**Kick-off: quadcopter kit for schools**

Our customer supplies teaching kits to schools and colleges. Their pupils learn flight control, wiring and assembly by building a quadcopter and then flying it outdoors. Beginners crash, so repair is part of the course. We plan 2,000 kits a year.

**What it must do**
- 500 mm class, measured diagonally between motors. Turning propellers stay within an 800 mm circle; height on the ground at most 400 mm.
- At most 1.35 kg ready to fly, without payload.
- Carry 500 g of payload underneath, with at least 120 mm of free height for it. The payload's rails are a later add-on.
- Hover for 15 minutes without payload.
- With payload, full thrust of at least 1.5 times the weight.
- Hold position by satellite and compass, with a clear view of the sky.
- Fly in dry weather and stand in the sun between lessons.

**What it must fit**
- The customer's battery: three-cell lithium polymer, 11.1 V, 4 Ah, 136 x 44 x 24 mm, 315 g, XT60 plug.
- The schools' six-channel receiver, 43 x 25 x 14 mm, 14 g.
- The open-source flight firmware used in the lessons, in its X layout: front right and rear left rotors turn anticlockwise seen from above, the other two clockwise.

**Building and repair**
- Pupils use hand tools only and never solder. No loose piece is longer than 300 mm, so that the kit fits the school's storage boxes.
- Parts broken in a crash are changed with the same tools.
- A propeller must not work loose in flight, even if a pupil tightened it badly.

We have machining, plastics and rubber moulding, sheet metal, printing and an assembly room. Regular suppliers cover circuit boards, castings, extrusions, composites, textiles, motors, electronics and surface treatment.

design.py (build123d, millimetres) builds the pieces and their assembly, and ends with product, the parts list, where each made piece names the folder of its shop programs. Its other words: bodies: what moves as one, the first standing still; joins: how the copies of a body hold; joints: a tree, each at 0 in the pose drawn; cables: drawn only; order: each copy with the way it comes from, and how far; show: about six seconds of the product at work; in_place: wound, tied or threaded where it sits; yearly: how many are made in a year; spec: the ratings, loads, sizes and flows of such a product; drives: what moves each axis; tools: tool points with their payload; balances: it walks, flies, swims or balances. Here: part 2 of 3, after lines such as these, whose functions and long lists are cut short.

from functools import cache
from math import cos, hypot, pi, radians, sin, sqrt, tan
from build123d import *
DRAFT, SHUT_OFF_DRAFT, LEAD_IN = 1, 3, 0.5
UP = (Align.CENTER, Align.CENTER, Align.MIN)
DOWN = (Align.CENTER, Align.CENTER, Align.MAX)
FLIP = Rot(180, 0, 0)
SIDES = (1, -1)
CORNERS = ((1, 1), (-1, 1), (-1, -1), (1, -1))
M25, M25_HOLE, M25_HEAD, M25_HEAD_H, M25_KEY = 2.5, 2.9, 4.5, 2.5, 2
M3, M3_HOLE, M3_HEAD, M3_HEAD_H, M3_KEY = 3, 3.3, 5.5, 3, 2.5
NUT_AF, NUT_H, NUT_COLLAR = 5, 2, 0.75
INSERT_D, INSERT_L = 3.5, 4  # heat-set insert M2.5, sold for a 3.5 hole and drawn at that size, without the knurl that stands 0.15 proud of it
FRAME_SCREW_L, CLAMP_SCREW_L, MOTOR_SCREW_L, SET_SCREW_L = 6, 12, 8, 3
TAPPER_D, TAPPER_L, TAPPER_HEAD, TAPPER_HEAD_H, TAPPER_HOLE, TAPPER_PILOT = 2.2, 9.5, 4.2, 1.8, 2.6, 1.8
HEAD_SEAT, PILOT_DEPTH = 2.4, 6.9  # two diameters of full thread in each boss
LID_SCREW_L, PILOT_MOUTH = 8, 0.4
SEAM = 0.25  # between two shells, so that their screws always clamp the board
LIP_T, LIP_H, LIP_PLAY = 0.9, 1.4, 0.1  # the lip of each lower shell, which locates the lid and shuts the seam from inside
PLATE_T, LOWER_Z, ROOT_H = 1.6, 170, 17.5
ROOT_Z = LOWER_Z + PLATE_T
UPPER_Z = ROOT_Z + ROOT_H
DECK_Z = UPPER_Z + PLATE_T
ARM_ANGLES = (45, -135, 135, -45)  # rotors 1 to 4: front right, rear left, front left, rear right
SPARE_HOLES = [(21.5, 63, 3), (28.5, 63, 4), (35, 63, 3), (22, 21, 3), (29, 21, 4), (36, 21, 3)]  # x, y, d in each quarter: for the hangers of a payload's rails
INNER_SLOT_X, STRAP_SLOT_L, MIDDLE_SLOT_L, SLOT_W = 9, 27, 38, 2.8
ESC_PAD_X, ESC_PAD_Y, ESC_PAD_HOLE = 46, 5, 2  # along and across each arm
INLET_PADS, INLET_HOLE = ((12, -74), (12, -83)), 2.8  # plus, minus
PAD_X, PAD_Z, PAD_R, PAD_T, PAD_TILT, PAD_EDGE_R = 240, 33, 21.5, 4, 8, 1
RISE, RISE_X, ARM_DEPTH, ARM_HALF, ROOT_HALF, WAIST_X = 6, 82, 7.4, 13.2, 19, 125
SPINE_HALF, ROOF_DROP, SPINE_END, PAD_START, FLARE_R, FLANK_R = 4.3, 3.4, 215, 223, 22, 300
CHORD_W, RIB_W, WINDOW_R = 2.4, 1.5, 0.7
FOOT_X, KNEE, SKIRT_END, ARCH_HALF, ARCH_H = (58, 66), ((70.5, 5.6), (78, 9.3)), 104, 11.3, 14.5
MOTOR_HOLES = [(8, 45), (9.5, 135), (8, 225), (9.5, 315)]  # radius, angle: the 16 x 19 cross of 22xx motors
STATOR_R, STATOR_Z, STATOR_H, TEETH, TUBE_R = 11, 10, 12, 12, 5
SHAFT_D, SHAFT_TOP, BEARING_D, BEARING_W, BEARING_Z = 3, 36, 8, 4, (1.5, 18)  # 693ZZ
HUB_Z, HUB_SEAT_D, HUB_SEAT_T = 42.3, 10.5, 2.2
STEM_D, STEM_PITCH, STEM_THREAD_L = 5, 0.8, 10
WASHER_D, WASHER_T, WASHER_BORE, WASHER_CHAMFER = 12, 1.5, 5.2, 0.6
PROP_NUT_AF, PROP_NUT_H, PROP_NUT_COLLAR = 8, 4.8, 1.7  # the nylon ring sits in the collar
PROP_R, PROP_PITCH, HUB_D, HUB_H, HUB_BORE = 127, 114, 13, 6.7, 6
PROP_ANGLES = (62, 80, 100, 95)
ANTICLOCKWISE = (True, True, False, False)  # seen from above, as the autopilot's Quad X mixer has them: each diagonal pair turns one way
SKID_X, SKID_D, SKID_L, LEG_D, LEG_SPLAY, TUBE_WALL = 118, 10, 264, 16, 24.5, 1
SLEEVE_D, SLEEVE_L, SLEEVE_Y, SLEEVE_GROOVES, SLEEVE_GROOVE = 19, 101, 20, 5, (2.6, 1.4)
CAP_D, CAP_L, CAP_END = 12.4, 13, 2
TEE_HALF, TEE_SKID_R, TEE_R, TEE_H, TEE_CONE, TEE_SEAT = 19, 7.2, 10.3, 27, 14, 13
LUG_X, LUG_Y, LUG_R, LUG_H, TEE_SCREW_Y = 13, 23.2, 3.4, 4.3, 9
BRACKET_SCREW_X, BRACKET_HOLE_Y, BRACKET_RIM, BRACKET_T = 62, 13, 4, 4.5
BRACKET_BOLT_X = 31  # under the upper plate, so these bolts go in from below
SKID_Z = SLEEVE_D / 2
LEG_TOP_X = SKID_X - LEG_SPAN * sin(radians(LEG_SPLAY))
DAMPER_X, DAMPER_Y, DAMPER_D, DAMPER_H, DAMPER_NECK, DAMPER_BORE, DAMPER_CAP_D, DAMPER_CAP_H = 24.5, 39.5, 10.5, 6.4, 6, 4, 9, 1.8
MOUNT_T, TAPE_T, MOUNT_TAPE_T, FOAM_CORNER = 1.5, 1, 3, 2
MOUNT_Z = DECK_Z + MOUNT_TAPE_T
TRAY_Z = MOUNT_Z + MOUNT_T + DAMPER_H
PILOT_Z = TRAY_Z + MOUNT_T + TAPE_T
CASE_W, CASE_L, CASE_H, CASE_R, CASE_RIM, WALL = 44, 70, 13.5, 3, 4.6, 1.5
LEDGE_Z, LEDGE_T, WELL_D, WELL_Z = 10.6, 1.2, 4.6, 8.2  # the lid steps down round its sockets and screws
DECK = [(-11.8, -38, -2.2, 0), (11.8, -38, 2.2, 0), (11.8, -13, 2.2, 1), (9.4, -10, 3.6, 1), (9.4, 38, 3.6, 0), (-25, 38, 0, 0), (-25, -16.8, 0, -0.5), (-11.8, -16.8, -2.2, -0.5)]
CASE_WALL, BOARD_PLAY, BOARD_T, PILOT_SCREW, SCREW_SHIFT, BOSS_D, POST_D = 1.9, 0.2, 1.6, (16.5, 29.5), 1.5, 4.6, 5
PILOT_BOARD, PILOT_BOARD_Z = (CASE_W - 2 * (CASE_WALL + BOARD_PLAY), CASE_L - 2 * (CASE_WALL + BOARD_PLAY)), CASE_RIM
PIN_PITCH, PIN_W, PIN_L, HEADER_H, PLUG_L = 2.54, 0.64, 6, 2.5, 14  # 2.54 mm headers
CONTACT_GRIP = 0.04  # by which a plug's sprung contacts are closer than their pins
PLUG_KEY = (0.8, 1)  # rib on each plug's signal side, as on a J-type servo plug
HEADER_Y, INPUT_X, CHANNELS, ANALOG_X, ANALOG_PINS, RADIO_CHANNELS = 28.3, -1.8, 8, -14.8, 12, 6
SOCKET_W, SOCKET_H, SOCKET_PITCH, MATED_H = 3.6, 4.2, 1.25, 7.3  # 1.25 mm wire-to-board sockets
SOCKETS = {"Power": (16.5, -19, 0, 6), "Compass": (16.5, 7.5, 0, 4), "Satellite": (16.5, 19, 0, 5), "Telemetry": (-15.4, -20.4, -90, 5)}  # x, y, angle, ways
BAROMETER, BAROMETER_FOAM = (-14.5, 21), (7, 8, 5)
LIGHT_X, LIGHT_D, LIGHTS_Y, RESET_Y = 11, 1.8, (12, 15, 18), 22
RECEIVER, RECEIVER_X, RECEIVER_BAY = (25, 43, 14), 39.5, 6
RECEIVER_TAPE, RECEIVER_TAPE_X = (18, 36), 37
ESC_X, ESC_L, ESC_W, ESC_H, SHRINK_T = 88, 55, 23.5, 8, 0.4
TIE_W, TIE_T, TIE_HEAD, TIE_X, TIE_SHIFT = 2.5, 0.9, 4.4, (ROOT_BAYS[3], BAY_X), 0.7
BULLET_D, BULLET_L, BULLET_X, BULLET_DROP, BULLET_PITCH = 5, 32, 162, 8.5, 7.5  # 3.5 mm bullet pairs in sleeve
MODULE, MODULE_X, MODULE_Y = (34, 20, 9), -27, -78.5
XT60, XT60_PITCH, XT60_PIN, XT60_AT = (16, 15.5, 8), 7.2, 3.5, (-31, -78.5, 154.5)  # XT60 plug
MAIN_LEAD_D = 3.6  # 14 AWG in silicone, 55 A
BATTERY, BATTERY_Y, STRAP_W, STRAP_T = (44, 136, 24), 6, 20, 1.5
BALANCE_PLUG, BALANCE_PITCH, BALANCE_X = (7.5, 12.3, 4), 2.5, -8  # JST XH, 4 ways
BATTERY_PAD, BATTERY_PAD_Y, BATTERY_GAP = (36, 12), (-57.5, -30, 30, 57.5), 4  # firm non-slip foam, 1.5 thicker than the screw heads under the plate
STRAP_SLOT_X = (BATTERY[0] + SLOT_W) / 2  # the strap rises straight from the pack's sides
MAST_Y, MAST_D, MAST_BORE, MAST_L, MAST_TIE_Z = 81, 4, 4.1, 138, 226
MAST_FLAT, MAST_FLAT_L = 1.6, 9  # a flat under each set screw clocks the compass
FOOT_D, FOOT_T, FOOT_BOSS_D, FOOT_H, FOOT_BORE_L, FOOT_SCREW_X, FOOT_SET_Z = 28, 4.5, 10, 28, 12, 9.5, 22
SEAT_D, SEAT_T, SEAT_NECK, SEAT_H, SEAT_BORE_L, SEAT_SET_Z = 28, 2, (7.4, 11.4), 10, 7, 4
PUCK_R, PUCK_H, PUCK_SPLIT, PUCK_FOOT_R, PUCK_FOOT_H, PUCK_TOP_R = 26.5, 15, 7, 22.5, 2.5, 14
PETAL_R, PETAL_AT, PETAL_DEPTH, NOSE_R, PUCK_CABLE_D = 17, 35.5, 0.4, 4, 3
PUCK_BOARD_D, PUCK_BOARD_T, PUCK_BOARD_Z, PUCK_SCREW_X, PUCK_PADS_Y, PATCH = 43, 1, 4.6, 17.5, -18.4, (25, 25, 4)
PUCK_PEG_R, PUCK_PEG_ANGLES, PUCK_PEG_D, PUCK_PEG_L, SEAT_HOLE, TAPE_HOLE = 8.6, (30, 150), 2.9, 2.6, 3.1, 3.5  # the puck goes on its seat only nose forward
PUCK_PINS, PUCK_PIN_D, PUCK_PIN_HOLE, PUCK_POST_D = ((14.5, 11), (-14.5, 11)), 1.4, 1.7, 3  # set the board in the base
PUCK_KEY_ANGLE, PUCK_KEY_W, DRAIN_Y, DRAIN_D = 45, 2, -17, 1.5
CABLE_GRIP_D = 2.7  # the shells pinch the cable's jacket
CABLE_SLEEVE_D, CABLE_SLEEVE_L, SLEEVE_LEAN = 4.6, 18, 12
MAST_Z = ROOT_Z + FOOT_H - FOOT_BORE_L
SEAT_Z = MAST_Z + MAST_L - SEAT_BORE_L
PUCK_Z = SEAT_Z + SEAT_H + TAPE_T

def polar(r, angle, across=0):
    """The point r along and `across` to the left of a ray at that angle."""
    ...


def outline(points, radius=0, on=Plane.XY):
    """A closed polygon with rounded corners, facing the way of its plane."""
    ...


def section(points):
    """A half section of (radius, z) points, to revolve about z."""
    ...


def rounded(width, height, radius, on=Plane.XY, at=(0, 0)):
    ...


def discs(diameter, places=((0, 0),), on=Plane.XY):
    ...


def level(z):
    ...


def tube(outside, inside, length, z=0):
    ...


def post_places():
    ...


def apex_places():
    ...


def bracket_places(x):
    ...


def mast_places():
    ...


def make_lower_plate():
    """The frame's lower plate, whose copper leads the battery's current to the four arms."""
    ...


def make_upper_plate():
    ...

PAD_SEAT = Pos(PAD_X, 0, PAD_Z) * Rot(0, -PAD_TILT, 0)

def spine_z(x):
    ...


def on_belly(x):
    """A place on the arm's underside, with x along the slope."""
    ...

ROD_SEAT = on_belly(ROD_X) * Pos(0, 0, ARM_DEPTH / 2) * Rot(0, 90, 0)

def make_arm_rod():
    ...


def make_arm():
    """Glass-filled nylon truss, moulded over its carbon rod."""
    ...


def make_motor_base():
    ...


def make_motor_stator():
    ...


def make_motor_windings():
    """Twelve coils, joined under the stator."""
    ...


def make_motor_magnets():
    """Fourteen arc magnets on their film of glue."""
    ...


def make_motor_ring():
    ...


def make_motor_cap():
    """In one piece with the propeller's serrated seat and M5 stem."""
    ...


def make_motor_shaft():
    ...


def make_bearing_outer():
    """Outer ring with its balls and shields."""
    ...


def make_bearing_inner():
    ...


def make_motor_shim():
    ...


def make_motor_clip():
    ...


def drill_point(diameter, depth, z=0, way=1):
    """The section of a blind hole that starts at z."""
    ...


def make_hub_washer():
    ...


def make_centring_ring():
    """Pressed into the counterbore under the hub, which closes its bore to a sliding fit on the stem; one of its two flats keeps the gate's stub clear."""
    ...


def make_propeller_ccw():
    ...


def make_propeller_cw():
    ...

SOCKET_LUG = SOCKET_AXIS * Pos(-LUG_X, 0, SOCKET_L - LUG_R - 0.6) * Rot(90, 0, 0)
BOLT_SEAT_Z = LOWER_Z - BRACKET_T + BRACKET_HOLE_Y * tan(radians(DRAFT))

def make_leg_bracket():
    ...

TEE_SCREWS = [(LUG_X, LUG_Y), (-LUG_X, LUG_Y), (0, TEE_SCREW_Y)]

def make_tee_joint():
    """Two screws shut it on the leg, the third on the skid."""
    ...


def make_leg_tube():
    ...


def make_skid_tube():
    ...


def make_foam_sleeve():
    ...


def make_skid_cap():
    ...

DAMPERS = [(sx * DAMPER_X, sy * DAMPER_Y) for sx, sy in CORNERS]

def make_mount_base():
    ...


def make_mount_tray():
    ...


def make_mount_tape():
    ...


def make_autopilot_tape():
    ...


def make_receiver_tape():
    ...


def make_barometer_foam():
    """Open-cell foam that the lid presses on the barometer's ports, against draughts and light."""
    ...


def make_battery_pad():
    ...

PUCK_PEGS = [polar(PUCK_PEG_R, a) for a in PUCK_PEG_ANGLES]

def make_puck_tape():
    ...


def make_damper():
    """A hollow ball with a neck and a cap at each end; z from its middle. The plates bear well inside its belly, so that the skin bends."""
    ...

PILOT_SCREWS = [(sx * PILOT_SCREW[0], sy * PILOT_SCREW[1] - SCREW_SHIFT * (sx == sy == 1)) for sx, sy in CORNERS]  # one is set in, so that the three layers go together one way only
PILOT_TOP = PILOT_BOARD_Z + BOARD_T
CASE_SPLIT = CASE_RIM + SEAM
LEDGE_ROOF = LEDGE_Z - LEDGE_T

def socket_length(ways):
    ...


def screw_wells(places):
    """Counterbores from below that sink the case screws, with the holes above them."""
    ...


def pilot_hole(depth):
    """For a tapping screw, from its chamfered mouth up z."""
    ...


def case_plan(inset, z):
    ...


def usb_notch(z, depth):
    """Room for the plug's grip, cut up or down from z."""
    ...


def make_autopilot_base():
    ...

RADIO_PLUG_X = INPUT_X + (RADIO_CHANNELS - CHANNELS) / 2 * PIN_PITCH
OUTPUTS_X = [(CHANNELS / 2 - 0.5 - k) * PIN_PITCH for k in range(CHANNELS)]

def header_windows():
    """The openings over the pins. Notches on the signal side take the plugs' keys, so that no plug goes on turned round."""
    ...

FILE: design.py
def deck(foot_z, top_z, inset=0):
    """The raised middle of the lid with its sloping flanks, or the room so far inside it."""
    def rim(z, spread):
        steps = [(Vector(x, y) + Vector(dx, dy) * spread - Vector((dx > 0) - (dx < 0), 2 * ((dy > 0) - (dy < 0))) * inset) for x, y, dx, dy in DECK]
        return outline([(p.X, p.Y) for p in steps], on=level(z))
    with BuildPart() as part:
        loft([rim(foot_z, 1), rim(top_z, 0)], ruled=True)
    return part.part


@cache
def pilot_lid_outside():
    with BuildPart() as part:
        Box(2 * CASE_W, 2 * CASE_L, LEDGE_Z, align=UP)
        add(deck(LEDGE_Z, CASE_H))
        with BuildPart(mode=Mode.INTERSECT) as case:
            extrude(case_plan(0, CASE_SPLIT), CASE_H - CASE_SPLIT, taper=DRAFT)
            chamfer(case.edges().group_by(Axis.Z)[-1], 0.8)
        extrude(header_windows(), 3, taper=-SHUT_OFF_DRAFT, mode=Mode.SUBTRACT)
        for x, y, angle, ways in SOCKETS.values():
            extrude(Pos(x, y) * Rot(0, 0, angle) * rounded(SOCKET_W + 1, socket_length(ways) + 0.8, 0.5, level(LEDGE_ROOF - 0.5)), CASE_H, taper=-SHUT_OFF_DRAFT, mode=Mode.SUBTRACT)
        extrude(discs(LIGHT_D, [(LIGHT_X, y) for y in (*LIGHTS_Y, RESET_Y)], level(LEDGE_ROOF - 0.5)), CASE_H, taper=-DRAFT, mode=Mode.SUBTRACT)
        for (x, y), (sx, sy) in zip(PILOT_SCREWS, CORNERS):  # each screw's well runs on into its corner, which keeps the walls even
            far_x, far_y = sx * (CASE_W / 2 - CASE_WALL - WELL_D / 2), sy * (CASE_L / 2 - CASE_WALL - WELL_D / 2)
            well = rounded(WELL_D + abs(far_x - x), WELL_D + abs(far_y - y), WELL_D / 2, level(WELL_Z), ((x + far_x) / 2, (y + far_y) / 2))
            extrude(well, CASE_H, taper=-DRAFT, mode=Mode.SUBTRACT)
        extrude(discs(TAPPER_HOLE, PILOT_SCREWS, level(PILOT_TOP)), CASE_H, mode=Mode.SUBTRACT)
        add(usb_notch(CASE_SPLIT, CASE_H), mode=Mode.SUBTRACT)
    return part.part


@cache
def pilot_lid_room():
    block = 2 * WELL_D + 3
    with BuildPart() as part:
        Box(2 * CASE_W, 2 * CASE_L, LEDGE_ROOF, align=UP)
        add(deck(LEDGE_ROOF, CASE_H - WALL, 0.6))
        extrude(case_plan(WALL, PILOT_TOP), CASE_H, taper=DRAFT, mode=Mode.INTERSECT)
        for (x, y), (sx, sy) in zip(PILOT_SCREWS, CORNERS):  # the corners bear on the board
            extrude(rounded(block, block, 3.2, level(PILOT_TOP), (x + sx * (block / 2 - 3.3), y + sy * (block / 2 - 3.3))), CASE_H, taper=-DRAFT, mode=Mode.SUBTRACT)
        extrude(case_plan(CASE_WALL - LIP_T - LIP_PLAY, CASE_SPLIT), PILOT_TOP - CASE_SPLIT, taper=DRAFT)
    return part.part


def make_autopilot_lid():
    with BuildPart() as part:
        add(pilot_lid_outside())
        add(pilot_lid_room(), mode=Mode.SUBTRACT)
    return part.part


def pin_grid(columns, rows=3):
    return [((c - (columns - 1) / 2) * PIN_PITCH, (r - (rows - 1) / 2) * PIN_PITCH) for c in range(columns) for r in range(rows)]


def make_autopilot_board():
    with BuildPart() as part:
        extrude(rounded(*PILOT_BOARD, 1.5), BOARD_T)
        with Locations(*PILOT_SCREWS):
            Hole(TAPPER_HOLE / 2)
    return part.part


def header(columns):
    """Three rows of pins: ground, 5 V and signal."""
    with BuildPart() as part:
        Box(columns * PIN_PITCH, 3 * PIN_PITCH, HEADER_H, align=UP)
        with Locations(*pin_grid(columns)):
            Box(PIN_W, PIN_W, HEADER_H + PIN_L, align=UP)
    return part.part


def plug(columns):
    """Its signal row and its key are on the +y side."""
    with BuildPart() as part:
        Box(columns * PIN_PITCH - 0.1, 3 * PIN_PITCH, PLUG_L, align=UP)
        with Locations((0, (3 * PIN_PITCH + PLUG_KEY[1]) / 2)):
            Box(*PLUG_KEY, PLUG_L, align=UP)
        with Locations(*pin_grid(columns)):
            Box(PIN_W - CONTACT_GRIP, PIN_W, PIN_L + 1, align=UP, mode=Mode.SUBTRACT)
    return part.part


def wire_socket(ways):
    """A keyed 1.25 mm socket."""
    with BuildPart() as part:
        Box(SOCKET_W, socket_length(ways), SOCKET_H, align=UP)
        with Locations((0, 0, 1)):
            Box(SOCKET_W - 1, socket_length(ways) - 1, SOCKET_H, align=UP, mode=Mode.SUBTRACT)
        with Locations((SOCKET_W / 2, 0, 1)):
            Box(1.2, 1.5, SOCKET_H, align=UP, mode=Mode.SUBTRACT)
    return part.part


def wire_plug(ways):
    with BuildPart(level(1)) as part:
        Box(SOCKET_W - 1, socket_length(ways) - 1 + CONTACT_GRIP, MATED_H - 1, align=UP)
        with Locations((SOCKET_W / 2 - 0.5, 0)):
            Box(1, 1.4, MATED_H - 1, align=UP)
    return part.part


# ---------------------------------------------------------------- satellite puck and mast

PUCK_SCREWS = [(s * PUCK_SCREW_X, 0) for s in SIDES]
PUCK_BOARD_TOP = PUCK_BOARD_Z + PUCK_BOARD_T
PUCK_RIM = PUCK_SPLIT - SEAM
PUCK_BORE_R = PUCK_R - WALL - 0.2
PUCK_LIP_R = PUCK_BORE_R - LIP_PLAY - LIP_T
CABLE_MOUTH = Pos(0, -PUCK_R + 5, PUCK_SPLIT) * Rot(90, 0, 0)


def dome(inset):
    """Half section of the lid, or of a skin so far inside it."""
    rim, top = PUCK_R - inset, PUCK_H - inset
    with BuildSketch(Plane.XZ) as shape:
        with BuildLine():
            knee = (rim - 2.2 + 0.3 * inset, PUCK_SPLIT + 3.6 - 0.6 * inset)
            TangentArc((rim, PUCK_SPLIT), knee, tangent=(-0.1, 1))
            TangentArc((PUCK_TOP_R, top), knee, tangent=(1, -0.17))
            Polyline((PUCK_TOP_R, top), (0, top), (0, PUCK_SPLIT), (rim, PUCK_SPLIT))
        make_face()
    return shape.sketch


@cache
def puck_lid_outside():
    with BuildPart() as part:
        revolve(dome(0))
        with BuildPart(mode=Mode.SUBTRACT):  # four sunk petals
            extrude(discs(2 * PETAL_R, [polar(PETAL_AT, a) for a in (45, 135, 225, 315)], level(PUCK_SPLIT + 1.2)), PUCK_H, taper=-3)
            revolve(dome(PETAL_DEPTH), mode=Mode.SUBTRACT)
        with Locations((0, 0, PUCK_H)):
            Cylinder(PUCK_TOP_R - 2, 0.6, mode=Mode.SUBTRACT)
        with BuildPart():  # hood over the cable
            with Locations(CABLE_MOUTH):
                Cylinder(NOSE_R, 6, align=UP)
            extrude(rounded(4 * NOSE_R, 2 * PUCK_R + 1, 1, level(PUCK_SPLIT)), PUCK_H, taper=3, mode=Mode.INTERSECT)
    return part.part


@cache
def puck_lid_room():
    with BuildPart() as part:
        revolve(dome(PUCK_R - PUCK_BORE_R))
        extrude(discs(2 * PUCK_BORE_R, on=level(PUCK_SPLIT)), LIP_H, taper=DRAFT)
        extrude(Rot(0, 0, PUCK_KEY_ANGLE) * rounded(2 * (PUCK_R - PUCK_LIP_R), PUCK_KEY_W, 0.4, level(PUCK_SPLIT), (PUCK_R, 0)), 3 * LIP_H, taper=-DRAFT, mode=Mode.SUBTRACT)
        with Locations(CABLE_MOUTH):
            Cylinder(CABLE_GRIP_D / 2, 7, align=UP)
        add(puck_bosses(), mode=Mode.SUBTRACT)
        add(puck_pilots())
    return part.part


def puck_pilots():
    with BuildPart() as part:
        with Locations(*[(x, y, PUCK_BOARD_TOP) for x, y in PUCK_SCREWS]):
            add(pilot_hole(PILOT_DEPTH))
    return part.part


def puck_bosses():
    with BuildPart() as part:
        extrude(discs(BOSS_D, PUCK_SCREWS, level(PUCK_BOARD_TOP)), PUCK_H - WALL - PUCK_BOARD_TOP - 0.6, taper=-DRAFT)
        add(puck_pilots(), mode=Mode.SUBTRACT)
    return part.part


def make_puck_lid():
    with BuildPart() as part:
        add(puck_lid_outside())
        add(puck_lid_room(), mode=Mode.SUBTRACT)
        add(puck_bosses())
    return part.part


@cache
def puck_base_outside():
    with BuildPart() as part:
        with BuildSketch(Plane.XZ):
            with BuildLine():
                Polyline((PUCK_R, PUCK_RIM), (0, PUCK_RIM), (0, 0), (PUCK_FOOT_R - 0.8, 0), (PUCK_FOOT_R - 0.1, 0.7), (PUCK_FOOT_R, PUCK_FOOT_H))
                TangentArc((PUCK_R, PUCK_RIM), (PUCK_FOOT_R, PUCK_FOOT_H), tangent=(-0.15, -1))
            make_face()
        revolve()
        add(screw_wells(PUCK_SCREWS), mode=Mode.SUBTRACT)
        extrude(discs(DRAIN_D, [(0, DRAIN_Y)]), WALL, mode=Mode.SUBTRACT)
        extrude(discs(PUCK_PEG_D, PUCK_PEGS), -PUCK_PEG_L, taper=DRAFT)
        chamfer(part.edges().group_by(Axis.Z)[0], LEAD_IN)
    return part.part


@cache
def puck_base_room():
    with BuildPart() as part:
        revolve(section([(0, WALL), (PUCK_FOOT_R - WALL - 0.1, WALL), (PUCK_FOOT_R - WALL, PUCK_FOOT_H + 1), (PUCK_LIP_R - 0.2, PUCK_RIM - 2),
                         (PUCK_LIP_R, PUCK_RIM), (0, PUCK_RIM)]))
        for x, y in PUCK_SCREWS:
            extrude(rounded(10, 7.4, 3.6, level(PUCK_BOARD_Z), (x * (1 + 1.3 / PUCK_SCREW_X), y)), -PUCK_BOARD_Z, taper=-DRAFT, mode=Mode.SUBTRACT)
        extrude(discs(PUCK_POST_D, PUCK_PINS, level(PUCK_BOARD_Z - 0.1)), -PUCK_BOARD_Z, taper=-DRAFT, mode=Mode.SUBTRACT)
        extrude(discs(PUCK_PIN_D, PUCK_PINS, level(PUCK_BOARD_Z - 0.1)), PUCK_BOARD_T + 0.8, taper=SHUT_OFF_DRAFT, mode=Mode.SUBTRACT)
        with Locations(CABLE_MOUTH):
            Cylinder(CABLE_GRIP_D / 2, 7, align=UP)
    return part.part


@cache
def puck_base_lip():
    """Rain that runs off the lid stays outside it. It is notched for the cable and for the lid's key."""
    top, outer = PUCK_RIM + LIP_H, PUCK_LIP_R + LIP_T
    with BuildPart() as part:
        revolve(section([(PUCK_LIP_R, PUCK_RIM), (outer, PUCK_RIM), (outer - 0.03, top - 0.3), (outer - 0.3, top), (PUCK_LIP_R + 0.03, top)]))
        for angle, width in ((-90, PUCK_CABLE_D + 0.2), (PUCK_KEY_ANGLE, PUCK_KEY_W + 0.3)):
            extrude(Rot(0, 0, angle) * rounded(4 * LIP_T, width, 0.2, level(PUCK_RIM), (PUCK_LIP_R, 0)), 2 * LIP_H, taper=-SHUT_OFF_DRAFT, mode=Mode.SUBTRACT)
    return part.part


def make_puck_base():
    with BuildPart() as part:
        add(puck_base_outside())
        add(puck_base_room(), mode=Mode.SUBTRACT)
        add(puck_base_lip())
    return part.part


def make_puck_board():
    with BuildPart() as part:
        Cylinder(PUCK_BOARD_D / 2, PUCK_BOARD_T, align=UP)
        with Locations(*PUCK_SCREWS):
            Hole(TAPPER_HOLE / 2)
        with Locations(*PUCK_PINS):
            Hole(PUCK_PIN_HOLE / 2)
    return part.part


def make_patch_aerial():
    with BuildPart() as part:
        extrude(rounded(*PATCH[:2], 3), PATCH[2])
    return part.part


def make_mast_foot():
    r, boss = FOOT_D / 2, FOOT_BOSS_D / 2
    with BuildPart() as part:
        revolve(section([(0, 0), (r, 0), (r, FOOT_T - 0.5), (r - 0.5, FOOT_T), (boss + 1, FOOT_T), (boss, FOOT_T + 1), (boss, FOOT_H - 0.8), (boss - 0.8, FOOT_H),
                         (MAST_BORE / 2 + 0.4, FOOT_H), (0, FOOT_H - MAST_BORE / 2 - 0.4)]))
        revolve(drill_point(MAST_BORE, FOOT_BORE_L, FOOT_H, -1), mode=Mode.SUBTRACT)
        with Locations(*[(s * FOOT_SCREW_X, 0) for s in SIDES]):
            Hole(M25 / 2)
        with Locations(Pos(0, 0, FOOT_SET_Z) * Rot(0, 90, 0)):
            Cylinder(M3 / 2, FOOT_BOSS_D, align=UP, mode=Mode.SUBTRACT)
    return part.part


def make_mast_seat():
    r = SEAT_D / 2
    with BuildPart() as part:
        revolve(section([(0, MAST_BORE / 2 + 0.4), (MAST_BORE / 2 + 0.4, 0), (SEAT_NECK[0] / 2, 0), (SEAT_NECK[1] / 2, SEAT_H - SEAT_T - 1), (SEAT_NECK[1] / 2 + 1, SEAT_H - SEAT_T),
                         (r - 0.5, SEAT_H - SEAT_T), (r, SEAT_H - SEAT_T + 0.5), (r, SEAT_H), (0, SEAT_H)]))
        revolve(drill_point(MAST_BORE, SEAT_BORE_L), mode=Mode.SUBTRACT)
        with Locations(Pos(0, 0, SEAT_SET_Z) * Rot(0, 90, 0)):
            Cylinder(M3 / 2, SEAT_D / 2, align=UP, mode=Mode.SUBTRACT)
        with Locations(*PUCK_PEGS):
            Hole(SEAT_HOLE / 2)
    return part.part


def make_cable_sleeve():
    return tube(CABLE_SLEEVE_D, PUCK_CABLE_D, CABLE_SLEEVE_L)


def make_mast_rod():
    """Aluminium: in a roll-over it bends at 2.9 N m, before the plate's tab breaks at 4.8."""
    with BuildPart() as part:
        Cylinder(MAST_D / 2, MAST_L, align=UP)
        with Locations((MAST_FLAT + MAST_D / 2, 0, 0), (MAST_FLAT + MAST_D / 2, 0, MAST_L)):
            Box(MAST_D, MAST_D, 2 * MAST_FLAT_L, mode=Mode.SUBTRACT)
    return part.part


# ---------------------------------------------------------------- bought electric units

def esc_section(x, inset, pinch=0):
    return rounded(ESC_W - 2 * inset - 2 * pinch, ESC_H - 2 * inset - pinch, (ESC_H - pinch) / 2 - inset - 0.1, Plane.YZ.offset(x), (0, -ESC_H / 2))


def make_esc_sleeve():
    """Shrink sleeve, drawn in at both ends; the origin is on top of its inner end."""
    with BuildPart() as part:
        for inset, mode in ((0, Mode.ADD), (SHRINK_T, Mode.SUBTRACT)):
            loft([esc_section(0, inset, 1.5), esc_section(3, inset), esc_section(ESC_L - 7, inset), esc_section(ESC_L, inset, 2)], ruled=True, mode=mode)
    return part.part


ESC_BOARD_X, ESC_BOARD_Z = (10, ESC_L - 7), -ESC_H / 2 - 0.8


def make_esc_board():
    """Six transistors on top; controller and regulator underneath."""
    middle = sum(ESC_BOARD_X) / 2
    with BuildPart() as part:
        with Locations((middle, 0, ESC_BOARD_Z)):
            Box(ESC_BOARD_X[1] - ESC_BOARD_X[0], ESC_W - 2, 1.2, align=UP)
            with Locations((4, 0, 1.2)), GridLocations(8, 6, 2, 3):
                Box(6, 5, 1.7, align=UP)
            with Locations((5, 0), (-8, 0)):
                Box(7, 7, ESC_H + ESC_BOARD_Z - SHRINK_T, align=DOWN)
    return part.part


def make_esc_spreader():
    with BuildPart() as part:
        with Locations((sum(ESC_BOARD_X) / 2 + 2, 0, -SHRINK_T)):
            Box(26, ESC_W - ESC_H + 0.2, -ESC_BOARD_Z - 2.9 - SHRINK_T, align=DOWN)
    return part.part


def make_esc_capacitor():
    with BuildPart() as part:
        with Locations(Pos(ESC_BOARD_X[0], 0, -ESC_H / 2) * Rot(0, -90, 0)):
            Cylinder(2.6, 8, align=UP)
    return part.part


def make_bullet():
    """A mated pair in its two sleeves, along z."""
    r, half = BULLET_D / 2, BULLET_L / 2
    with BuildPart() as part:
        revolve(section([(0, 0), (r - 0.9, 0), (r, 4), (r, half - 0.5), (r - 0.4, half), (r + 0.2, half + 0.5), (r + 0.2, half + 5), (r - 0.2, half + 7),
                         (r - 0.2, BULLET_L - 4), (r - 1, BULLET_L), (0, BULLET_L)]))
    return part.part

def tie(bundle, head_at):
    """A cable tie drawn tight round a bundle that is sketched on XY."""
    with BuildPart() as part:
        with BuildSketch():
            add(bundle)
            offset(amount=TIE_T)
            add(bundle, mode=Mode.SUBTRACT)
        extrude(amount=TIE_W / 2, both=True)
        with Locations(head_at):
            Box(TIE_HEAD, TIE_HEAD, TIE_HEAD)
            with Locations((TIE_HEAD / 2 + 1.5, 0.8)):
                Box(3, TIE_T, TIE_W)
        extrude(bundle, TIE_HEAD, both=True, mode=Mode.SUBTRACT)
    return part.part


def make_arm_tie():
    """Over the spine, down through two windows and round the controller."""
    top, neck = ARM_DEPTH * cos(radians(RISE)), ARM_HALF - CHORD_W - 1.6
    with BuildSketch() as bundle:
        add(rounded(ESC_W, ESC_H, ESC_H / 2 - 0.1, at=(0, -ESC_H / 2)))
        add(outline([(-neck, -2), (neck, -2), (SPINE_HALF + 2.7, top), (-SPINE_HALF - 2.7, top)]))
    return tie(bundle.sketch, (ESC_W / 2 + 0.8, -ESC_H + 0.3))


def make_module_tie():
    """Round the power module and through a hole of the lower plate; y and z of the module."""
    _, width, height = MODULE
    hole = -SPARE_HOLES[1][1] - MODULE_Y - 1.5
    with BuildSketch() as bundle:
        add(rounded(width, height, 3, at=(0, height / 2)))
        add(outline([(-hole, -PLATE_T), (-width / 2 - 1, -PLATE_T), (width / 2 - 3, 0), (0, height / 2), (-width / 2 + 0.8, height - 1.2), (-hole, 0.5)]))
    return tie(bundle.sketch, (width / 2 + 2, 1.5))


def make_mast_tie():
    with BuildSketch() as bundle:
        with Locations((0, -MAST_D / 2)):
            SlotOverall(2 * MAST_D, MAST_D, rotation=90)
    return tie(bundle.sketch, (MAST_D / 2 + TIE_HEAD / 2, -MAST_D / 2))


def make_module_sleeve():
    length, width, height = MODULE
    with BuildPart() as part:
        extrude(rounded(width, height, 3, Plane.YZ, (0, height / 2)), length / 2, both=True)
        extrude(rounded(width - 2 * SHRINK_T, height - 2 * SHRINK_T, 3 - SHRINK_T, Plane.YZ, (0, height / 2)), length / 2, both=True, mode=Mode.SUBTRACT)
    return part.part


def make_module_board():
    """Shunt, step-down coil, two capacitors and socket of the power module."""
    length, width, height = MODULE
    with BuildPart() as part:
        with Locations((0, 0, SHRINK_T)):
            Box(6.4, 3.2, 1.6, align=UP)
        with Locations((0, 0, 2)):
            Box(length - 8, width - 1.6, 1.2, align=UP)
        with Locations((3, -3, 3.2)):
            Box(7, 7, height - 3.2 - SHRINK_T, align=UP)
        with Locations((-5, -3, 3.2), (4, 4.5, 3.2)):
            Cylinder(2.5, 4.6, align=UP)
        with Locations((-5.5, 4.5, 3.2)):
            Box(5, 6, 3.6, align=UP)
    return part.part


def xt60_shape(inset):
    """Keyed by two cut corners. As on every XT60, they lie at the minus pole (-y), and the square side at the plus pole."""
    w, h = XT60[1] / 2 - inset, XT60[2] / 2 - inset
    return outline([(w, -h), (2.2 - w, -h), (-w, -h + 2.2), (-w, h - 2.2), (2.2 - w, h), (w, h)], 0.4, Plane.YZ)


def make_battery_plug_male():
    with BuildPart() as part:
        extrude(xt60_shape(0), XT60[0])
        extrude(Pos(XT60[0] / 2, 0, 0) * xt60_shape(0.8), XT60[0], mode=Mode.SUBTRACT)
        extrude(discs(XT60_PIN, [(s * XT60_PITCH / 2, 0) for s in SIDES], Plane.YZ), XT60[0] - 1)
    return part.part


def make_battery_plug_female():
    with BuildPart() as part:
        extrude(Pos(XT60[0], 0, 0) * xt60_shape(0), XT60[0] / 2)
        extrude(Pos(XT60[0] / 2, 0, 0) * xt60_shape(0.8), XT60[0] / 2)
        extrude(discs(XT60_PIN - CONTACT_GRIP, [(s * XT60_PITCH / 2, 0) for s in SIDES], Plane.YZ), XT60[0], mode=Mode.SUBTRACT)
    return part.part


def make_battery():
    """Three pouch cells in shrink wrap; z from its top."""
    width, length, height = BATTERY
    with BuildPart() as part:
        extrude(rounded(width, height, 3, Plane.XZ, (0, -height / 2)), length / 2, both=True)
        with Locations(*[(0, length / 2, -height * k / 3) for k in (1, 2)]):
            Box(width - 4, 2, 0.6, mode=Mode.SUBTRACT)
    return part.part


def make_balance_plug():
    """The charger's taps on the three cells; it is parked on the pack's end, with its mouth toward -x."""
    with BuildPart() as part:
        Box(*BALANCE_PLUG, align=UP)
        with Locations((-BALANCE_PLUG[0] / 2, 0, BALANCE_PLUG[2] / 2)), GridLocations(0, BALANCE_PITCH, 1, 4):
            Box(8, 1, 1, mode=Mode.SUBTRACT)
    return part.part


def make_battery_strap():
    """Hook-and-loop band, through two slots of the lower plate and round the battery; z from the battery's top."""
    width, _, height = BATTERY
    with BuildSketch(Plane.XZ) as bundle:
        add(rounded(width, height, 3, at=(0, -height / 2)))
        with Locations((0, BATTERY_GAP + PLATE_T)):
            Rectangle(2 * STRAP_SLOT_X - SLOT_W, height / 2, align=(Align.CENTER, Align.MAX))
    with BuildPart() as part:
        extrude(offset(bundle.sketch, STRAP_T, mode=Mode.PRIVATE), STRAP_W / 2, both=True)
        extrude(bundle.sketch, STRAP_W / 2, both=True, mode=Mode.SUBTRACT)
    return part.part


RECEIVER_PINS = Pos(0, RECEIVER_BAY - RECEIVER[1] / 2 + HEADER_H, RECEIVER[2] / 2) * Rot(90, 0, 0)


def make_receiver_case():
    width, length, height = RECEIVER
    with BuildPart() as part:
        Box(width, length, height, align=UP)
        fillet(part.edges(), 1)
        with Locations((0, 0, 1.2)):
            Box(width - 2.4, length - 2.4, height - 2.4, align=UP, mode=Mode.SUBTRACT)
        with Locations((0, -length / 2, height / 2)):
            Box((RADIO_CHANNELS + 1) * PIN_PITCH + 0.6, 4, 3 * PIN_PITCH + 0.6, mode=Mode.SUBTRACT)
            with Locations((0, 0, 1.5 * PIN_PITCH + 0.3)):
                Box(PLUG_KEY[0] + 0.6, 4, 2 * PLUG_KEY[1], mode=Mode.SUBTRACT)
        with Locations((0, 4, height)):
            Box(width - 6, length / 2, 0.4, mode=Mode.SUBTRACT)
        with Locations(*[(s * 8, length / 2, 5) for s in SIDES]):
            Cylinder(1, 4, rotation=(90, 0, 0), mode=Mode.SUBTRACT)
    return part.part


def make_receiver_board():
    """Radio can and the right-angled servo pins."""
    width, length, _ = RECEIVER
    with BuildPart() as part:
        with Locations((0, RECEIVER_BAY / 2, 1.2)):
            Box(width - 2.4, length - 2.4 - RECEIVER_BAY, 2, align=UP)
        with Locations((0, 6, 3.2)):
            Box(12, 16, 2.5, align=UP)
        add(RECEIVER_PINS * header(RADIO_CHANNELS))
    return part.part


# ---------------------------------------------------------------- fasteners

def cap_screw(d, length, head, head_h, key):
    with BuildPart() as part:
        Cylinder(head / 2, head_h, align=UP)
        chamfer(part.edges().sort_by(Axis.Z)[-1], 0.2)
        Cylinder(d / 2, length, align=DOWN)
        with BuildSketch(level(head_h)):
            RegularPolygon(key / 2, 6, major_radius=False)
        extrude(amount=-0.55 * head_h, mode=Mode.SUBTRACT)
    return part.part


def make_lock_nut(d=M25, af=NUT_AF, height=NUT_H, collar=NUT_COLLAR):
    with BuildPart() as part:
        with BuildSketch():
            RegularPolygon(af / 2, 6, major_radius=False)
        extrude(amount=height)
        Cylinder(af / 2 - 0.15, height + collar, align=UP)
        Hole(d / 2)
    return part.part


def make_set_screw():
    with BuildPart() as part:
        Cylinder(M3 / 2, SET_SCREW_L, align=DOWN)
        chamfer(part.edges().sort_by(Axis.Z)[0], 0.35)
        with BuildSketch():
            RegularPolygon(0.75, 6, major_radius=False)
        extrude(amount=-1.2, mode=Mode.SUBTRACT)
    return part.part


def tapping_screw(length):
    r = TAPPER_D / 2
    with BuildPart() as part:
        revolve(section([(0, -length), (0.2, -length), (r, 1.8 - length), (r, 0), (TAPPER_HEAD / 2, 0), (TAPPER_HEAD / 2, 1), (1.4, TAPPER_HEAD_H), (0, TAPPER_HEAD_H)]))
        with Locations((0, 0, TAPPER_HEAD_H)), PolarLocations(0, 2, angular_range=180):
            Box(TAPPER_D, 0.5, TAPPER_HEAD_H, mode=Mode.SUBTRACT)
    return part.part


# ---------------------------------------------------------------- places

ARMS = [Rot(0, 0, a) * Pos(0, 0, ROOT_Z) for a in ARM_ANGLES]
PADS = [arm * PAD_SEAT for arm in ARMS]
ROTORS = [pad_seat * Rot(0, 0, a) for pad_seat, a in zip(PADS, PROP_ANGLES)]
ESCS = [arm * on_belly(ESC_X) for arm in ARMS]
BULLETS = [[arm * on_belly(BULLET_X) * Pos(0, s * BULLET_PITCH, -BULLET_DROP) * Rot(0, 90, 0) for s in (1, 0, -1)] for arm in ARMS]
BRACKETS = [Rot(0, 0, a) * Pos(LEG_TOP_X, 0, LOWER_Z) for a in (0, 180)]
TEES = [Rot(0, 0, a) * Pos(SKID_X, 0, SKID_Z) * Rot(0, 90 - LEG_SPLAY, 0) * Rot(0, 0, 90) for a in (0, 180)]
SKID_ENDS = [tee * Rot(0, 90 * s, 0) for tee in TEES for s in SIDES]
CLAMPS = [*[tee * Pos(x, y, 0) for tee in TEES for x, y in TEE_SCREWS], *[bracket * SOCKET_LUG for bracket in BRACKETS]]
PILOT = Pos(0, 0, PILOT_Z)
PILOT_DECK = PILOT * Pos(0, 0, PILOT_TOP)
SERVO_PLUGS = [PILOT_DECK * Pos(x, -HEADER_Y, HEADER_H) for x in OUTPUTS_X[:4]]
RADIO = Pos(RECEIVER_X, 0, DECK_Z + TAPE_T)
RIBBON_PLUGS = [PILOT_DECK * Pos(RADIO_PLUG_X, HEADER_Y, HEADER_H) * Rot(0, 0, 180), RADIO * RECEIVER_PINS * Pos(0, 0, HEADER_H)]
SOCKET_AT = {name: PILOT_DECK * Pos(x, y, 0) * Rot(0, 0, angle) for name, (x, y, angle, _) in SOCKETS.items()}
PUCK = Pos(0, MAST_Y, PUCK_Z)
POWER_MODULE = Pos(MODULE_X, MODULE_Y, ROOT_Z)
PACK = Pos(0, BATTERY_Y, LOWER_Z - BATTERY_GAP)
BALANCE = PACK * Pos(BALANCE_X, BATTERY[1] / 2, -BATTERY[2] / 2) * Rot(-90, 0, 0)
CABLE_SLEEVE = PUCK * Pos(0, -PUCK_R - 8, -6) * Rot(SLEEVE_LEAN - 180, 0, 0)


def at(place, x=0, y=0, z=0):
    return (place * Pos(x, y, z)).position


def way(place, x=0, y=0, z=1):
    return at(place, x, y, z) - place.position


def xyz(vector):
    return [round(v, 4) for v in vector]


# ---------------------------------------------------------------- wiring

def cable(d, finish, points, start, end):
    """A cable that leaves its first point along `start`, meets its last along `end` and sweeps through the others."""
    points = [Vector(p) for p in points]
    ways = [Vector(start), *[(b - a).normalized() * (c - b).length + (c - b).normalized() * (b - a).length for a, b, c in zip(points, points[1:], points[2:])], Vector(end)]
    return {"d": d, "finish": finish + " plastic", "through": [["frame", xyz(p), xyz(w.normalized())] for p, w in zip(points, ways)]}


def flat_lead(colours, rows, start, end, d=1.2):
    """Wires side by side; each row is a point of the lead's middle and the step from wire to wire there."""
    return [cable(d, colour, [Vector(p) + Vector(step) * (k - (len(colours) - 1) / 2) for p, step in rows], start, end) for k, colour in enumerate(colours)]


def drive_cables(k):
    """Phase leads from the windings to the bullets and on to the controller, and its two supply leads."""
    arm, pad_seat, esc, leads = ARMS[k], PADS[k], ESCS[k], []
    pad_z_ = ESC_BOARD_Z + 0.6
    for s, bullet in zip((1, 0, -1), BULLETS[k]):
        leads.append(cable(1.7, "black", [at(pad_seat, -8.5, 1.8 * s, STATOR_Z - 1.8), at(pad_seat, -11, 1.8 * s, 0), at(pad_seat, -17, 2.4 * s, -7.5), at(bullet, z=BULLET_L)],
                           way(pad_seat, -0.1, 0, -1), way(bullet, z=-1)))
        leads.append(cable(2, "#1565c0", [at(esc, ESC_BOARD_X[1], 4.5 * s, pad_z_), at(esc, ESC_L, 4.5 * s, pad_z_), at(bullet)], way(esc, 1, 0, 0), way(bullet)))
    for s, colour in zip(SIDES, ("red", "black")):
        leads.append(cable(2.4, colour, [at(esc, ESC_BOARD_X[0], 7 * s, pad_z_), at(esc, -2, 7 * s, pad_z_), at(arm, FOOT_X[1], 6 * s, 7.6), at(arm, ESC_PAD_X + 10, ESC_PAD_Y * s, 7.4),
                                         at(arm, ESC_PAD_X, ESC_PAD_Y * s, 0)], way(esc, -1, 0, 0), way(arm, -0.3, 0, -1)))
    return leads


# Each signal lead, from its window in the upper plate to above its plug: point, step from the signal wire toward the ground wire
SIGNAL_WAYS = [[((37, 30, 196), (-0.8, 0.8, 0)), ((30, 22, 207), (-0.5, 0, -1.1)), ((26, 2, 217), (0, 0, -1.2)), ((17, -16, 232), (0, -0.6, -1.1))],
               [((-32, -45, 195), (0.8, -0.8, 0)), ((-16, -52, 196), (0, -1.2, 0)), ((4, -50, 200), (0, -1.2, 0)), ((17, -42, 217), (0, -1.2, 0)), ((14, -33, 233), (0, -1.2, 0))],
               [((-37, 30, 196), (-0.8, -0.8, 0)), ((-30, 18, 203), (-0.8, -0.8, 0)), ((-26, -4, 214), (-0.6, -1, 0)), ((-17, -22, 230), (0, -1.2, 0)), ((-4, -28, 234), (0, -1.2, 0))],
               [((34, -43, 196), (-0.8, -0.8, 0)), ((32, -44, 207), (-0.4, -1.1, 0)), ((24, -38, 227), (0, -1.2, 0)), ((12, -31, 238), (0, -1.2, 0))]]
SIGNAL_SIDES = (-1, 1, 1, -1)


def signal_lead(k):
    """Between a controller and the autopilot's output pins: white on the inner, signal row, red on the middle row, black on the outer, ground row."""
    arm, esc, s, over = ARMS[k], ESCS[k], SIGNAL_SIDES[k], SIGNAL_WAYS[k]
    across = way(arm, 0, 1.2 if way(arm, 0, 1, 0).dot(Vector(over[0][1])) > 0 else -1.2, 0)
    rows = [(at(esc, ESC_BOARD_X[0], 4 * s, ESC_BOARD_Z + 0.6), way(esc, z=1.2)), (at(esc, -2, 4 * s, ESC_BOARD_Z + 0.6), way(esc, z=1.2)),
            (at(arm, FOOT_X[1], 2 * s, 6), across), (at(arm, 54, 4 * s, 13), across), *over, (at(SERVO_PLUGS[k], z=PLUG_L), way(SERVO_PLUGS[k], 0, -PIN_PITCH, 0))]
    return flat_lead(("white", "red", "black"), rows, way(esc, -1, 0, 0), (0, 0, -1))


def ribbon():
    """Ground and 5 V on the first channel's pins, then the six channels on the signal row."""
    rows = [((-2, 28, 240), (1.3, 0, -0.2)), ((11, 24, 250), (0.3, 0.9, -0.8)), ((29, 8, 244), (0.7, 0.9, -0.4)),
            ((37, -20, 227), (1.2, 0.2, 0)), ((RECEIVER_X, -44, 207), (1.2, 0, 0)), ((RECEIVER_X, -39, 200), (1.3, 0, 0))]
    columns = [x for x, _ in pin_grid(RADIO_CHANNELS, 1)]
    pins = [(columns[0], -PIN_PITCH), (columns[0], 0), *[(x, PIN_PITCH) for x in columns]]
    colours = ("black", "white", "grey", "#7a5a8c", "#1565c0", "#2aa5b8", "#f0d050", "#f08a3c")
    return [cable(1.2, colour, [at(RIBBON_PLUGS[0], -x, y, PLUG_L), *[Vector(p) + Vector(step) * (k - (len(pins) - 1) / 2) for p, step in rows], at(RIBBON_PLUGS[1], x, y, PLUG_L)],
                  (0, 0, 1), (0, 1, 0)) for k, (colour, (x, y)) in enumerate(zip(colours, pins))]


def supply_cables():
    """Battery to plug, plug to power module, module to the lower plate, and its thin lead to the autopilot: two plus, amps, volts, two minus."""
    half, height, leads, plug_at = MODULE[0] / 2, 4.8, [], Pos(*XT60_AT)
    bend = (ROOT_Z + height - XT60_AT[2]) / 2
    loop = [polar(bend, angle) for angle in range(270, 89, -30)]
    for s, colour, (pad_x, pad_y) in zip(SIDES, ("red", "black"), INLET_PADS):
        y = s * XT60_PITCH / 2
        reach = BATTERY_Y - BATTERY[1] / 2 - XT60_AT[1] - y
        leads += [cable(MAIN_LEAD_D, colour, [at(plug_at, 1.5 * XT60[0] + reach, y + reach), at(plug_at, 1.5 * XT60[0], y)], (0, -1, 0), (-1, 0, 0)),
                  cable(MAIN_LEAD_D, colour, [at(plug_at, 0, y), *[at(POWER_MODULE, x + 3 - half, y, height - bend + z) for x, z in loop], at(POWER_MODULE, 6 - half, y, height)], (-1, 0, 0), (1, 0, 0)),
                  cable(MAIN_LEAD_D, colour, [at(POWER_MODULE, half - 4, y, height), at(POWER_MODULE, half + 8, y, height), (pad_x, pad_y, ROOT_Z)], (1, 0, 0), (1, 0, -1))]
    rows = [(at(POWER_MODULE, -8, 4.5, 7.4), (0, 1, 0)), (at(POWER_MODULE, -half - 1, 4.5, 7.4), (0, 1, 0)), ((-49, -77, 186), (-0.3, 1, 0)), ((-38, -67, 196), (0, 1, 0)), ((-5, -57, 195), (0, 1, 0)),
            ((24, -54, 197), (0, 1, 0)), ((34, -41, 208), (-0.8, 0.6, 0)), ((25, -24, 221), (0, 1, 0)), (at(SOCKET_AT["Power"], 2.5, 0, 13), (0, 1.2, 0)), (at(SOCKET_AT["Power"], z=MATED_H), (0, 1.2, 0))]
    taps = [(at(BALANCE, x, 0, z), way(BALANCE, 0, BALANCE_PITCH, 0)) for x, z in ((22, 0), (16, 3.5), (BALANCE_PLUG[0] / 2, BALANCE_PLUG[2] / 2))]
    return [*leads, *flat_lead(("red", "red", "black", "black", "black", "black"), rows, (-1, 0, 0), (0, 0, -1), 1), *flat_lead(("red", "white", "white", "black"), taps, (-0.6, 1, 0), (-1, 0, 0))]


def radio_cables():
    """The puck's cable with its branch to the compass socket, and the receiver's two aerials."""
    beside = MAST_Y - MAST_D
    down = [at(PUCK, 0, PUCK_PADS_Y, PUCK_BOARD_TOP + PUCK_CABLE_D / 2), at(PUCK, 0, 2 - PUCK_R, PUCK_SPLIT), at(PUCK, 0, -PUCK_R - 1, PUCK_SPLIT - 0.3),
            *[at(CABLE_SLEEVE, z=z) for z in (-2, 3, CABLE_SLEEVE_L, 2 * CABLE_SLEEVE_L)],
            (0, beside, MAST_TIE_Z + 6), (0, beside, MAST_TIE_Z - 4), (11, 69, 203), (22, 58, 206), (18, 42, 222)]
    aerial = [at(RADIO, s * 8, RECEIVER[1] / 2 - 1.5, 5) for s in SIDES]
    return [cable(PUCK_CABLE_D, "black", [*down, at(SOCKET_AT["Satellite"], 0, 7, 15), at(SOCKET_AT["Satellite"], z=MATED_H)], (0, -1, 0), (0, -0.2, -1)),
            # the compass's four cores, drawn as one, share the black jacket as far as the autopilot
            cable(1.4, "#f08a3c", [*down, at(SOCKET_AT["Compass"], 3, 12, 17), at(SOCKET_AT["Compass"], z=MATED_H)], (0, -1, 0), (0, 0, -1)),
            cable(1.2, "light grey", [aerial[0], aerial[0] + Vector(0, 8, 0), at(ARMS[0], TIE_X[0], 6, spine_z(TIE_X[0]) + 2), at(ARMS[0], TIE_X[1] + 12, 9, spine_z(TIE_X[1] + 12) - 1.2)], (0, 1, 0), way(ARMS[0], 1, 0, 0)),
            cable(1.2, "light grey", [aerial[1], aerial[1] + Vector(0.5, 5, 0), (36, 44, 196.5), (15, 55, 194), (-30, 60, 195), at(ARMS[2], TIE_X[0] + 5, -9, spine_z(TIE_X[0] + 5) + 1.5),
                                      at(ARMS[2], TIE_X[1] + 8, -9, spine_z(TIE_X[1] + 8) - 1.2)], (0, 1, 0), way(ARMS[2], 1, 0, 0))]


if __name__ == "__main__":
    arm, rod, insert = make_arm(), make_arm_rod(), tube(INSERT_D, M25, INSERT_L, -INSERT_L)
    frame_screw = cap_screw(M25, FRAME_SCREW_L, M25_HEAD, M25_HEAD_H, M25_KEY)
    clamp_screw = cap_screw(M25, CLAMP_SCREW_L, M25_HEAD, M25_HEAD_H, M25_KEY)
    motor_screw = cap_screw(M3, MOTOR_SCREW_L, M3_HEAD, M3_HEAD_H, M3_KEY)
    lock_nut, set_screw, case_screw, lid_screw = make_lock_nut(), make_set_screw(), tapping_screw(TAPPER_L), tapping_screw(LID_SCREW_L)
    bracket, tee_joint, leg, skid, sleeve, cap = make_leg_bracket(), make_tee_joint(), make_leg_tube(), make_skid_tube(), make_foam_sleeve(), make_skid_cap()
    base, stator, windings, outer, inner = make_motor_base(), make_motor_stator(), make_motor_windings(), make_bearing_outer(), make_bearing_inner()
    bell, ring, magnets, shaft, shim, clip = make_motor_cap(), make_motor_ring(), make_motor_magnets(), make_motor_shaft(), make_motor_shim(), make_motor_clip()
    centring, washer, propeller_nut = make_centring_ring(), make_hub_washer(), make_lock_nut(STEM_D, PROP_NUT_AF, PROP_NUT_H, PROP_NUT_COLLAR)
    left_hand, right_hand = make_propeller_cw(), make_propeller_ccw()
    esc_sleeve, esc_board, spreader, capacitor, bullet, arm_tie = make_esc_sleeve(), make_esc_board(), make_esc_spreader(), make_esc_capacitor(), make_bullet(), make_arm_tie()
    damper, channel_header, servo_plug, ribbon_plug = make_damper(), header(CHANNELS), plug(1), plug(RADIO_CHANNELS)
    battery_pad = make_battery_pad()
    hub = Pos(0, 0, HUB_Z + HUB_H / 2)
    assembly = Compound(children=[
        Pos(0, 0, LOWER_Z) * make_lower_plate(),  # Lower plate-1
        Pos(0, 0, UPPER_Z) * make_upper_plate(),  # Upper plate-1
        *[place * arm for place in ARMS],  # Arm
        *[place * ROD_SEAT * rod for place in ARMS],  # Arm rod
        *[Pos(x, y, UPPER_Z) * insert for x, y in post_places() + apex_places()],  # Insert
        *[Pos(x, y, ROOT_Z) * FLIP * insert for x, y in post_places()],  # Insert
        *[Pos(x, y, LOWER_Z) * insert for x, y in bracket_places(BRACKET_SCREW_X)],  # Insert
        *[Pos(x, y, DECK_Z) * frame_screw for x, y in post_places() + apex_places()],  # Frame screw with thread lock
        *[Pos(x, y, LOWER_Z) * FLIP * frame_screw for x, y in post_places()],  # Frame screw with thread lock
        *[Pos(x, y, ROOT_Z) * frame_screw for x, y in bracket_places(BRACKET_SCREW_X)],  # Frame screw with thread lock
        *[Pos(x, y, LOWER_Z) * FLIP * frame_screw for x, y in mast_places()],  # Frame screw with thread lock
        *[place * bracket for place in BRACKETS],  # Leg bracket
        *[tee * Pos(0, TEE_SEAT, 0) * Rot(-90, 0, 0) * leg for tee in TEES],  # Leg tube
        *[tee * tee_joint for tee in TEES],  # Tee joint
        *[tee * Rot(0, 90, 0) * skid for tee in TEES],  # Skid tube
        *[end * Pos(0, 0, SLEEVE_Y) * sleeve for end in SKID_ENDS],  # Foam sleeve
        *[end * Pos(0, 0, SKID_L / 2 + CAP_END - CAP_L) * cap for end in SKID_ENDS],  # Skid cap
        *[place * Pos(0, 0, LUG_H) * clamp_screw for place in CLAMPS],  # Clamp screw
        *[Pos(x, y, BOLT_SEAT_Z) * FLIP * clamp_screw for x, y in bracket_places(BRACKET_BOLT_X)],  # Clamp screw
        *[place * FLIP * Pos(0, 0, LUG_H) * Rot(0, 0, 30 * (k % 3 != 2)) * lock_nut for k, place in enumerate(CLAMPS)],  # Lock nut
        *[Pos(x, y, ROOT_Z) * lock_nut for x, y in bracket_places(BRACKET_BOLT_X)],  # Lock nut
        *[place * base for place in PADS],  # Motor base
        *[place * stator for place in PADS],  # Motor stator
        *[place * windings for place in PADS],  # Motor windings
        *[place * Pos(0, 0, z) * outer for place in PADS for z in BEARING_Z],  # Bearing outer ring
        *[place * Pos(0, 0, z) * inner for place in ROTORS for z in BEARING_Z],  # Bearing inner ring
        *[place * bell for place, hand in zip(ROTORS, ANTICLOCKWISE) if hand],  # Motor bell cap
        *[place * bell for place, hand in zip(ROTORS, ANTICLOCKWISE) if not hand],  # Left-hand motor bell cap
        *[place * ring for place in ROTORS],  # Motor rotor ring
        *[place * magnets for place in ROTORS],  # Motor magnets
        *[place * shaft for place in ROTORS],  # Motor shaft
        *[place * shim for place in ROTORS],  # Motor shim
        *[place * clip for place in ROTORS],  # Motor clip
        *[place * Pos(*polar(r, a), -PAD_T) * FLIP * motor_screw for place in PADS for r, a in MOTOR_HOLES],  # Motor screw with thread lock
        *[place * hub * left_hand for place, hand in zip(ROTORS, ANTICLOCKWISE) if not hand],  # Propeller CW
        *[place * hub * right_hand for place, hand in zip(ROTORS, ANTICLOCKWISE) if hand],  # Propeller CCW
        *[place * Pos(0, 0, HUB_Z) * centring for place in ROTORS],  # Centring ring
        *[place * Pos(0, 0, HUB_Z + HUB_H) * washer for place in ROTORS],  # Hub washer
        *[place * Pos(0, 0, HUB_Z + HUB_H + WASHER_T) * propeller_nut for place, hand in zip(ROTORS, ANTICLOCKWISE) if hand],  # Propeller nut
        *[place * Pos(0, 0, HUB_Z + HUB_H + WASHER_T) * propeller_nut for place, hand in zip(ROTORS, ANTICLOCKWISE) if not hand],  # Left-hand propeller nut
        *[place * esc_sleeve for place in ESCS],  # Speed controller sleeve
        *[place * esc_board for place in ESCS],  # Speed controller board
        *[place * spreader for place in ESCS],  # Speed controller heat spreader
        *[place * capacitor for place in ESCS],  # Speed controller capacitor
        *[three[0] * bullet for three in BULLETS],  # Bullet connector yellow
        *[three[1] * bullet for three in BULLETS],  # Bullet connector black
        *[three[2] * bullet for three in BULLETS],  # Bullet connector red
        *[place * on_belly(x + TIE_SHIFT) * Rot(0, 0, 90 * s) * Rot(90, 0, 0) * arm_tie for place, s in zip(ARMS, (1, 1, -1, -1)) for x in TIE_X],  # Arm tie
        POWER_MODULE * make_module_sleeve(),  # Power module sleeve-1
        POWER_MODULE * make_module_board(),  # Power module board-1
        Pos(-SPARE_HOLES[1][0], MODULE_Y, ROOT_Z) * Rot(0, 0, -90) * Rot(90, 0, 0) * make_module_tie(),  # Module tie-1
        Pos(*XT60_AT) * make_battery_plug_male(),  # Supply plug-1
        Pos(*XT60_AT) * make_battery_plug_female(),  # Battery plug-1
        PACK * make_battery(),  # Battery-1
        BALANCE * make_balance_plug(),  # Balance plug-1
        Pos(0, 0, LOWER_Z - BATTERY_GAP) * make_battery_strap(),  # Battery strap-1
        *[Pos(0, y, LOWER_Z - BATTERY_GAP) * battery_pad for y in BATTERY_PAD_Y],  # Battery pad
        Pos(0, 0, DECK_Z) * make_mount_tape(),  # Mount tape-1
        Pos(0, 0, MOUNT_Z) * make_mount_base(),  # Mount base-1
        *[Pos(x, y, TRAY_Z - DAMPER_H / 2) * damper for x, y in DAMPERS],  # Damper
        Pos(0, 0, TRAY_Z) * make_mount_tray(),  # Mount tray-1
        Pos(0, 0, TRAY_Z + MOUNT_T) * make_autopilot_tape(),  # Autopilot tape-1
        PILOT * make_autopilot_base(),  # Autopilot base-1
        PILOT * Pos(0, 0, PILOT_BOARD_Z) * make_autopilot_board(),  # Autopilot board-1
        PILOT * make_autopilot_lid(),  # Autopilot lid-1
        PILOT * Pos(*BAROMETER, CASE_H - WALL - BAROMETER_FOAM[2]) * make_barometer_foam(),  # Barometer foam-1
        *[PILOT * Pos(x, y, WELL_Z) * lid_screw for x, y in PILOT_SCREWS],  # Lid screw
        *[PILOT_DECK * Pos(x, y, 0) * channel_header for x, y in ((INPUT_X, HEADER_Y), (0, -HEADER_Y))],  # Channel header
        PILOT_DECK * Pos(ANALOG_X, 0, 0) * Rot(0, 0, 90) * header(ANALOG_PINS),  # Analog header-1
        SOCKET_AT["Power"] * wire_socket(SOCKETS["Power"][-1]),  # Power socket-1
        SOCKET_AT["Compass"] * wire_socket(SOCKETS["Compass"][-1]),  # Compass socket-1
        SOCKET_AT["Satellite"] * wire_socket(SOCKETS["Satellite"][-1]),  # Satellite socket-1
        SOCKET_AT["Telemetry"] * wire_socket(SOCKETS["Telemetry"][-1]),  # Telemetry socket-1
        SOCKET_AT["Power"] * wire_plug(SOCKETS["Power"][-1]),  # Power plug-1

        SOCKET_AT["Compass"] * wire_plug(SOCKETS["Compass"][-1]),  # Compass plug-1
        SOCKET_AT["Satellite"] * wire_plug(SOCKETS["Satellite"][-1]),  # Satellite plug-1
        *[place * servo_plug for place in SERVO_PLUGS],  # Servo plug
        *[place * ribbon_plug for place in RIBBON_PLUGS],  # Ribbon plug
        Pos(RECEIVER_TAPE_X, 0, DECK_Z) * make_receiver_tape(),  # Receiver tape-1
        RADIO * make_receiver_case(),  # Receiver case-1
        RADIO * make_receiver_board(),  # Receiver board-1
        Pos(0, MAST_Y, ROOT_Z) * make_mast_foot(),  # Mast foot-1
        Pos(0, MAST_Y, MAST_Z) * make_mast_rod(),  # Mast rod-1
        Pos(0, MAST_Y, SEAT_Z) * make_mast_seat(),  # Mast seat-1
        *[Pos(MAST_FLAT + SET_SCREW_L, MAST_Y, z) * Rot(0, 90, 0) * set_screw for z in (ROOT_Z + FOOT_SET_Z, SEAT_Z + SEAT_SET_Z)],  # Set screw with thread lock
        Pos(0, MAST_Y, MAST_TIE_Z) * Rot(0, 180, 0) * make_mast_tie(),  # Mast tie-1
        Pos(0, MAST_Y, SEAT_Z + SEAT_H) * make_puck_tape(),  # Puck tape-1
        PUCK * make_puck_base(),  # Puck base-1
        PUCK * Pos(0, 0, PUCK_BOARD_Z) * make_puck_board(),  # Puck board-1
        PUCK * Pos(0, 0, PUCK_BOARD_TOP) * make_patch_aerial(),  # Patch aerial-1
        PUCK * make_puck_lid(),  # Puck lid-1
        CABLE_SLEEVE * make_cable_sleeve(),  # Cable sleeve-1
        *[PUCK * Pos(x, y, HEAD_SEAT) * FLIP * case_screw for x, y in PUCK_SCREWS],  # Case screw
    ])


# ---------------------------------------------------------------- the product

def copies(name, *numbers):
    return [f"{name}-{n}" for n in numbers]


def made(name, material, finish, **more):
    return {name: {"folder": name.lower().replace(" ", "_").replace("-", "_"), "material": material, "finish": finish, **more}}


def bought(name, what, material, finish, grams, **more):
    return {name: {"bought": what, "material": material, "finish": finish, "grams": grams, **more}}


def put(names, toward=(0, 0, 1), travel=30):
    return {"put": [names] if isinstance(names, str) else names, "from": xyz(toward), "travel": travel}


def tied(names):
    return {"put": names, "in_place": "tied"}


MOTOR = "brushless outrunner motor 2212, 820 KV, 11.1 V 12 A, shaft 3, sensorless, with right- or left-hand M5 stem on the bell"
CONTROLLER = "brushless speed controller 30 A, 3S, in shrink sleeve"
SENSOR_MODULE = "power module 90 A with current sensor and 5.3 V 2 A regulator"
BATTERY_PACK = "lithium polymer battery pack 3S, 11.1 V, 4 Ah, 35C"
